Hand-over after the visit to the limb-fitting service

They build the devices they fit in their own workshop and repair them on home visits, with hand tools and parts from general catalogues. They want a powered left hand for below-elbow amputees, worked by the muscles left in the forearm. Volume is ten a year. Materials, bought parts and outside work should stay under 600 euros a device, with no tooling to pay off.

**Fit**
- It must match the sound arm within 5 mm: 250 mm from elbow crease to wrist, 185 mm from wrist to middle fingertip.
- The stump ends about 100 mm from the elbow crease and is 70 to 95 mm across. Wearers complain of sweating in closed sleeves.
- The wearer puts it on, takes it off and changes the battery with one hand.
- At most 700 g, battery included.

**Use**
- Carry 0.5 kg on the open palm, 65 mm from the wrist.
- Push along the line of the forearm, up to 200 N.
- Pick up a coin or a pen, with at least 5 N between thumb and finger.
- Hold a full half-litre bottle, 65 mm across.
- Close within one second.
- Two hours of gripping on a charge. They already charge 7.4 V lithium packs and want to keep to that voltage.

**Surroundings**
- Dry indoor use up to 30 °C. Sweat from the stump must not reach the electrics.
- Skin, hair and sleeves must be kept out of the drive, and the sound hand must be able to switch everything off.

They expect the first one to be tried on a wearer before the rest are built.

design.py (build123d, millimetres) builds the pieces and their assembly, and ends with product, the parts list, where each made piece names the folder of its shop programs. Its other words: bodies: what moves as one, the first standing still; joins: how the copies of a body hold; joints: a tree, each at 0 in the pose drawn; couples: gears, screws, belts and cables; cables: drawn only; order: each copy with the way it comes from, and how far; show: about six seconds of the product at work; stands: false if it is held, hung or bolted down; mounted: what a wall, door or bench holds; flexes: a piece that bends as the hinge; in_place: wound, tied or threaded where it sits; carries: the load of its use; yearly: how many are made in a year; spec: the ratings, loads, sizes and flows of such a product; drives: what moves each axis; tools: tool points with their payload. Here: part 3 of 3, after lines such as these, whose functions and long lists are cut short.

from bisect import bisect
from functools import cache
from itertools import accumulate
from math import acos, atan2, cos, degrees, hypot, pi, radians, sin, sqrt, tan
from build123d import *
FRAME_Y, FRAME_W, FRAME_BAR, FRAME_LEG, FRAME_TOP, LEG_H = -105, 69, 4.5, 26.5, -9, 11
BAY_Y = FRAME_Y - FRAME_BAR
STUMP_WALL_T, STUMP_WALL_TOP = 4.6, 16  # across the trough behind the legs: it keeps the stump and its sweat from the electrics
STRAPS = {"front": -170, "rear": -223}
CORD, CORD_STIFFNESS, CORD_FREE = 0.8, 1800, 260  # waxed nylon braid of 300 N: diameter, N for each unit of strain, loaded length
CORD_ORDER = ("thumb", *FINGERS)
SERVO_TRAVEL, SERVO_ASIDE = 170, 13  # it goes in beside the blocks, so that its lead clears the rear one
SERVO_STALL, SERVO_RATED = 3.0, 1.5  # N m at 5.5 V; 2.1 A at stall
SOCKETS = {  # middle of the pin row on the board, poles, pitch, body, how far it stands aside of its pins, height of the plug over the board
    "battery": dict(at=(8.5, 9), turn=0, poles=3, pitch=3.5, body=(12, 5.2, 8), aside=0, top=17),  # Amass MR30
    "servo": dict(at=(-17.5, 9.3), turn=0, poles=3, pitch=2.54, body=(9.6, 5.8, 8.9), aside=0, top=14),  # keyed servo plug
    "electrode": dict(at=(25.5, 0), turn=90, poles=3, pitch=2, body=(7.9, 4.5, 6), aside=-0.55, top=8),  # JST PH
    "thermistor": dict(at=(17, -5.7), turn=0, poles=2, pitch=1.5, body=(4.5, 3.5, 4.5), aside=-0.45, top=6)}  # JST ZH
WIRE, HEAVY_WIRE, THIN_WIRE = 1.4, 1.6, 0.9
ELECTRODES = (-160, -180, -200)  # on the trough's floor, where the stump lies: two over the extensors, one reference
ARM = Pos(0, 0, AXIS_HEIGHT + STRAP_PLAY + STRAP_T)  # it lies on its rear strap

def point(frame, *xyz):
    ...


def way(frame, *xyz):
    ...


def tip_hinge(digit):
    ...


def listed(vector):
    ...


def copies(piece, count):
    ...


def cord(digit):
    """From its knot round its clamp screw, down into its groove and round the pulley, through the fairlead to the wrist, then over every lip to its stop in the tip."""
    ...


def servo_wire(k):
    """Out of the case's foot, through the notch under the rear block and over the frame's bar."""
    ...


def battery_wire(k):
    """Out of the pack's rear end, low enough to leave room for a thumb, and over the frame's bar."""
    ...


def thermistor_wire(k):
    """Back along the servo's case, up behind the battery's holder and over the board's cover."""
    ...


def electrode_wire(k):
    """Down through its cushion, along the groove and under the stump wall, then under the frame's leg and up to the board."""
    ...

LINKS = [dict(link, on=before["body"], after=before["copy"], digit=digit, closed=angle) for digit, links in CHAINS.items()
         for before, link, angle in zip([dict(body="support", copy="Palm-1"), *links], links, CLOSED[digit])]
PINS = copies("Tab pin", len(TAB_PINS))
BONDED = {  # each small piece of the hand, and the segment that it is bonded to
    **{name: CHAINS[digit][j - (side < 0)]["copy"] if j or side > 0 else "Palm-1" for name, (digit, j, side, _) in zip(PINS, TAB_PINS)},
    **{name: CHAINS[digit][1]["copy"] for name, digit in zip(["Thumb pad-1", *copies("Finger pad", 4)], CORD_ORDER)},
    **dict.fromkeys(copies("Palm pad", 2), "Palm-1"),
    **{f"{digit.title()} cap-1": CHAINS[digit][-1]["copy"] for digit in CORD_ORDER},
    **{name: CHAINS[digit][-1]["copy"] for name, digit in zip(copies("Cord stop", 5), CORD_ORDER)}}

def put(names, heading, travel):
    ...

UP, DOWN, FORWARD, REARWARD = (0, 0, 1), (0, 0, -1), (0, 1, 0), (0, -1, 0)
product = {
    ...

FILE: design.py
    # Rails: battery 7.4 V by the red and black wires, 3 A fuse, then the power switch's transistor, which is also the stop: it cuts the drive and the logic.
    #   The white wire brings the pack's thermistor to the controller, or to the charger: the pack is charged by the same plug, so never while it is connected.
    #   5.5 V 3 A from the step-down converter feeds the servo (2.1 A at stall) by the red and brown wires, the brown one through a shunt; the orange one has the pulses.
    #   The two thin black wires bring the thermistor on the servo's case to the controller, which at 48 C allows no more than the holding current, and warns by pulsing the grip.
    #   It shuts the converter off at 55 C, if the current stays over 1.2 A for a second, or if the pack is hot or low.
    #   3.3 V 10 mA from the linear regulator feeds the controller, the shunt's amplifier and the muscle amplifier, which the three grey leads reach.
    #   The servo's potentiometer and driver are inside its case. There is no brake and no fan: holding takes 1.7 W at most, which warms the case by 23 K and lasts three hours.
    #   The controller is programmed through three pads on the board; its program is no part of this design.
    "cables": [
        *[{"d": CORD, "finish": "black cord", "through": cord(digit)} for digit in CORD_ORDER],
        *[{"d": WIRE, "finish": f"{colour} plastic", "through": servo_wire(k)} for k, colour in enumerate(("brown", "red", "orange"))],
        *[{"d": HEAVY_WIRE, "finish": f"{colour} plastic", "through": battery_wire(k)} for k, colour in enumerate(("red", "white", "black"))],
        *[{"d": THIN_WIRE, "finish": "black plastic", "through": thermistor_wire(k)} for k in range(SOCKETS["thermistor"]["poles"])],
        *[{"d": THIN_WIRE, "finish": "light grey plastic", "through": electrode_wire(k)} for k in range(len(ELECTRODES))],
    ],
    "order": [
        {"put": ["Front shell-1"]},
        {"group": "hand", "steps": [
            {"put": ["Palm-1"]},
            put(copies("Insert", 4), REARWARD, 10),
            *[put(link[part], way(link["frame"], 0, 1, 0), 15) for link in LINKS for part in ("flexure", "copy")],
            put(PINS, DOWN, 12),
            put([name for name in BONDED if " pad" in name], UP, 6),
            *[put(f"{digit.title()} cap-1", way(tip_hinge(digit), 0, 1, 0), 20) for digit in CORD_ORDER],
            # Each cord is knotted in its stop on the bench, and drawn through from the tip.
            *[put(name, way(tip_hinge(digit), 0, 1, 0), 8) for digit, name in zip(CORD_ORDER, copies("Cord stop", 5))],
            put(copies("Dowel", 2), REARWARD, 10)]},
        put("@hand", FORWARD, 20),
        put(copies("Wrist screw", 4), REARWARD, 20),
        put("Rear shell-1", REARWARD, 30),
        put("Battery holder-1", UP, 40),
        put(copies("Holder screw", 2), UP, 35),
        {"group": "servo", "steps": [{"put": ["Servo case-1", "Servo output-1"]}, put("Servo thermistor-1", (1, 0, 0), 5)]},
        {"put": ["@servo"], "path": [[-SERVO_ASIDE, 0, 0], [0, 0, 40]]},
        put("Fairlead-1", UP, 30),
        put(copies("Servo screw", 4)[:2], UP, 30),
        put("Servo horn-1", UP, 10),
        put("Pulley-1", UP, 15),
        put("Horn screw-1", UP, 25),
        # With the servo at its open end, each cord is passed through its eye, drawn just taut, clamped and knotted. Slack is taken up the same way.
        put(copies("Clamp washer", 5), UP, 10),
        put(copies("Clamp screw", 5), UP, 15),
        put("Cord guide-1", UP, 30),
        put([*copies("Servo screw", 4)[2:], "Guide screw-1"], UP, 30),
        put(copies("Electrode cushion", 3), UP, 8),
        put(copies("Electrode", 3), UP, 8),
        put("Stump wall-1", UP, 50),
        {"group": "controller", "steps": [{"put": ["Controller board-1"]}, put(["Power switch-1", *[f"{name.title()} socket-1" for name in SOCKETS]], UP, 10)]},
        put("@controller", UP, 35),
        put("Board cover-1", UP, 30),
        put(copies("Board screw", 4), UP, 25),
        put("Battery-1", UP, 35),  # it lifts out the same way
        put([f"{name.title()} plug-1" for name in SOCKETS], UP, 15),
        *[{"put": [f"{name.title()} strap-1"], "in_place": "threaded"} for name in STRAPS],
    ],
    "show": [{"move": {"servo": SERVO_TRAVEL}, "seconds": 1.5}, {"move": {"servo": 0}, "seconds": 1.2}, {"move": {"servo": SERVO_TRAVEL / 2}, "seconds": 0.8},
             {"move": {"servo": SERVO_TRAVEL}, "seconds": 1.2}, {"move": {"servo": 0}, "seconds": 1.3}],
    "stands": False,  # it is worn: the two straps bind the stump down into the rear shell, onto the electrodes
    "mounted": ["Rear shell-1"],
    "spec": {"size": [177, 433, None], "volts": 7.4,
             "work": [{"drive": "servo", "by": "motor", "out": "index knuckle", "travel": 70, "newtons": 300, "rated": 1000 * SERVO_RATED}],
             "loads": [{"on": "Stump wall-1", "newtons": 200, "way": FORWARD, "at": listed(point(ARM, 0, BAY_Y - FRAME_LEG - STUMP_WALL_T, -10))}],  # the wearer pushes with the hand
             "grams": 635},
}
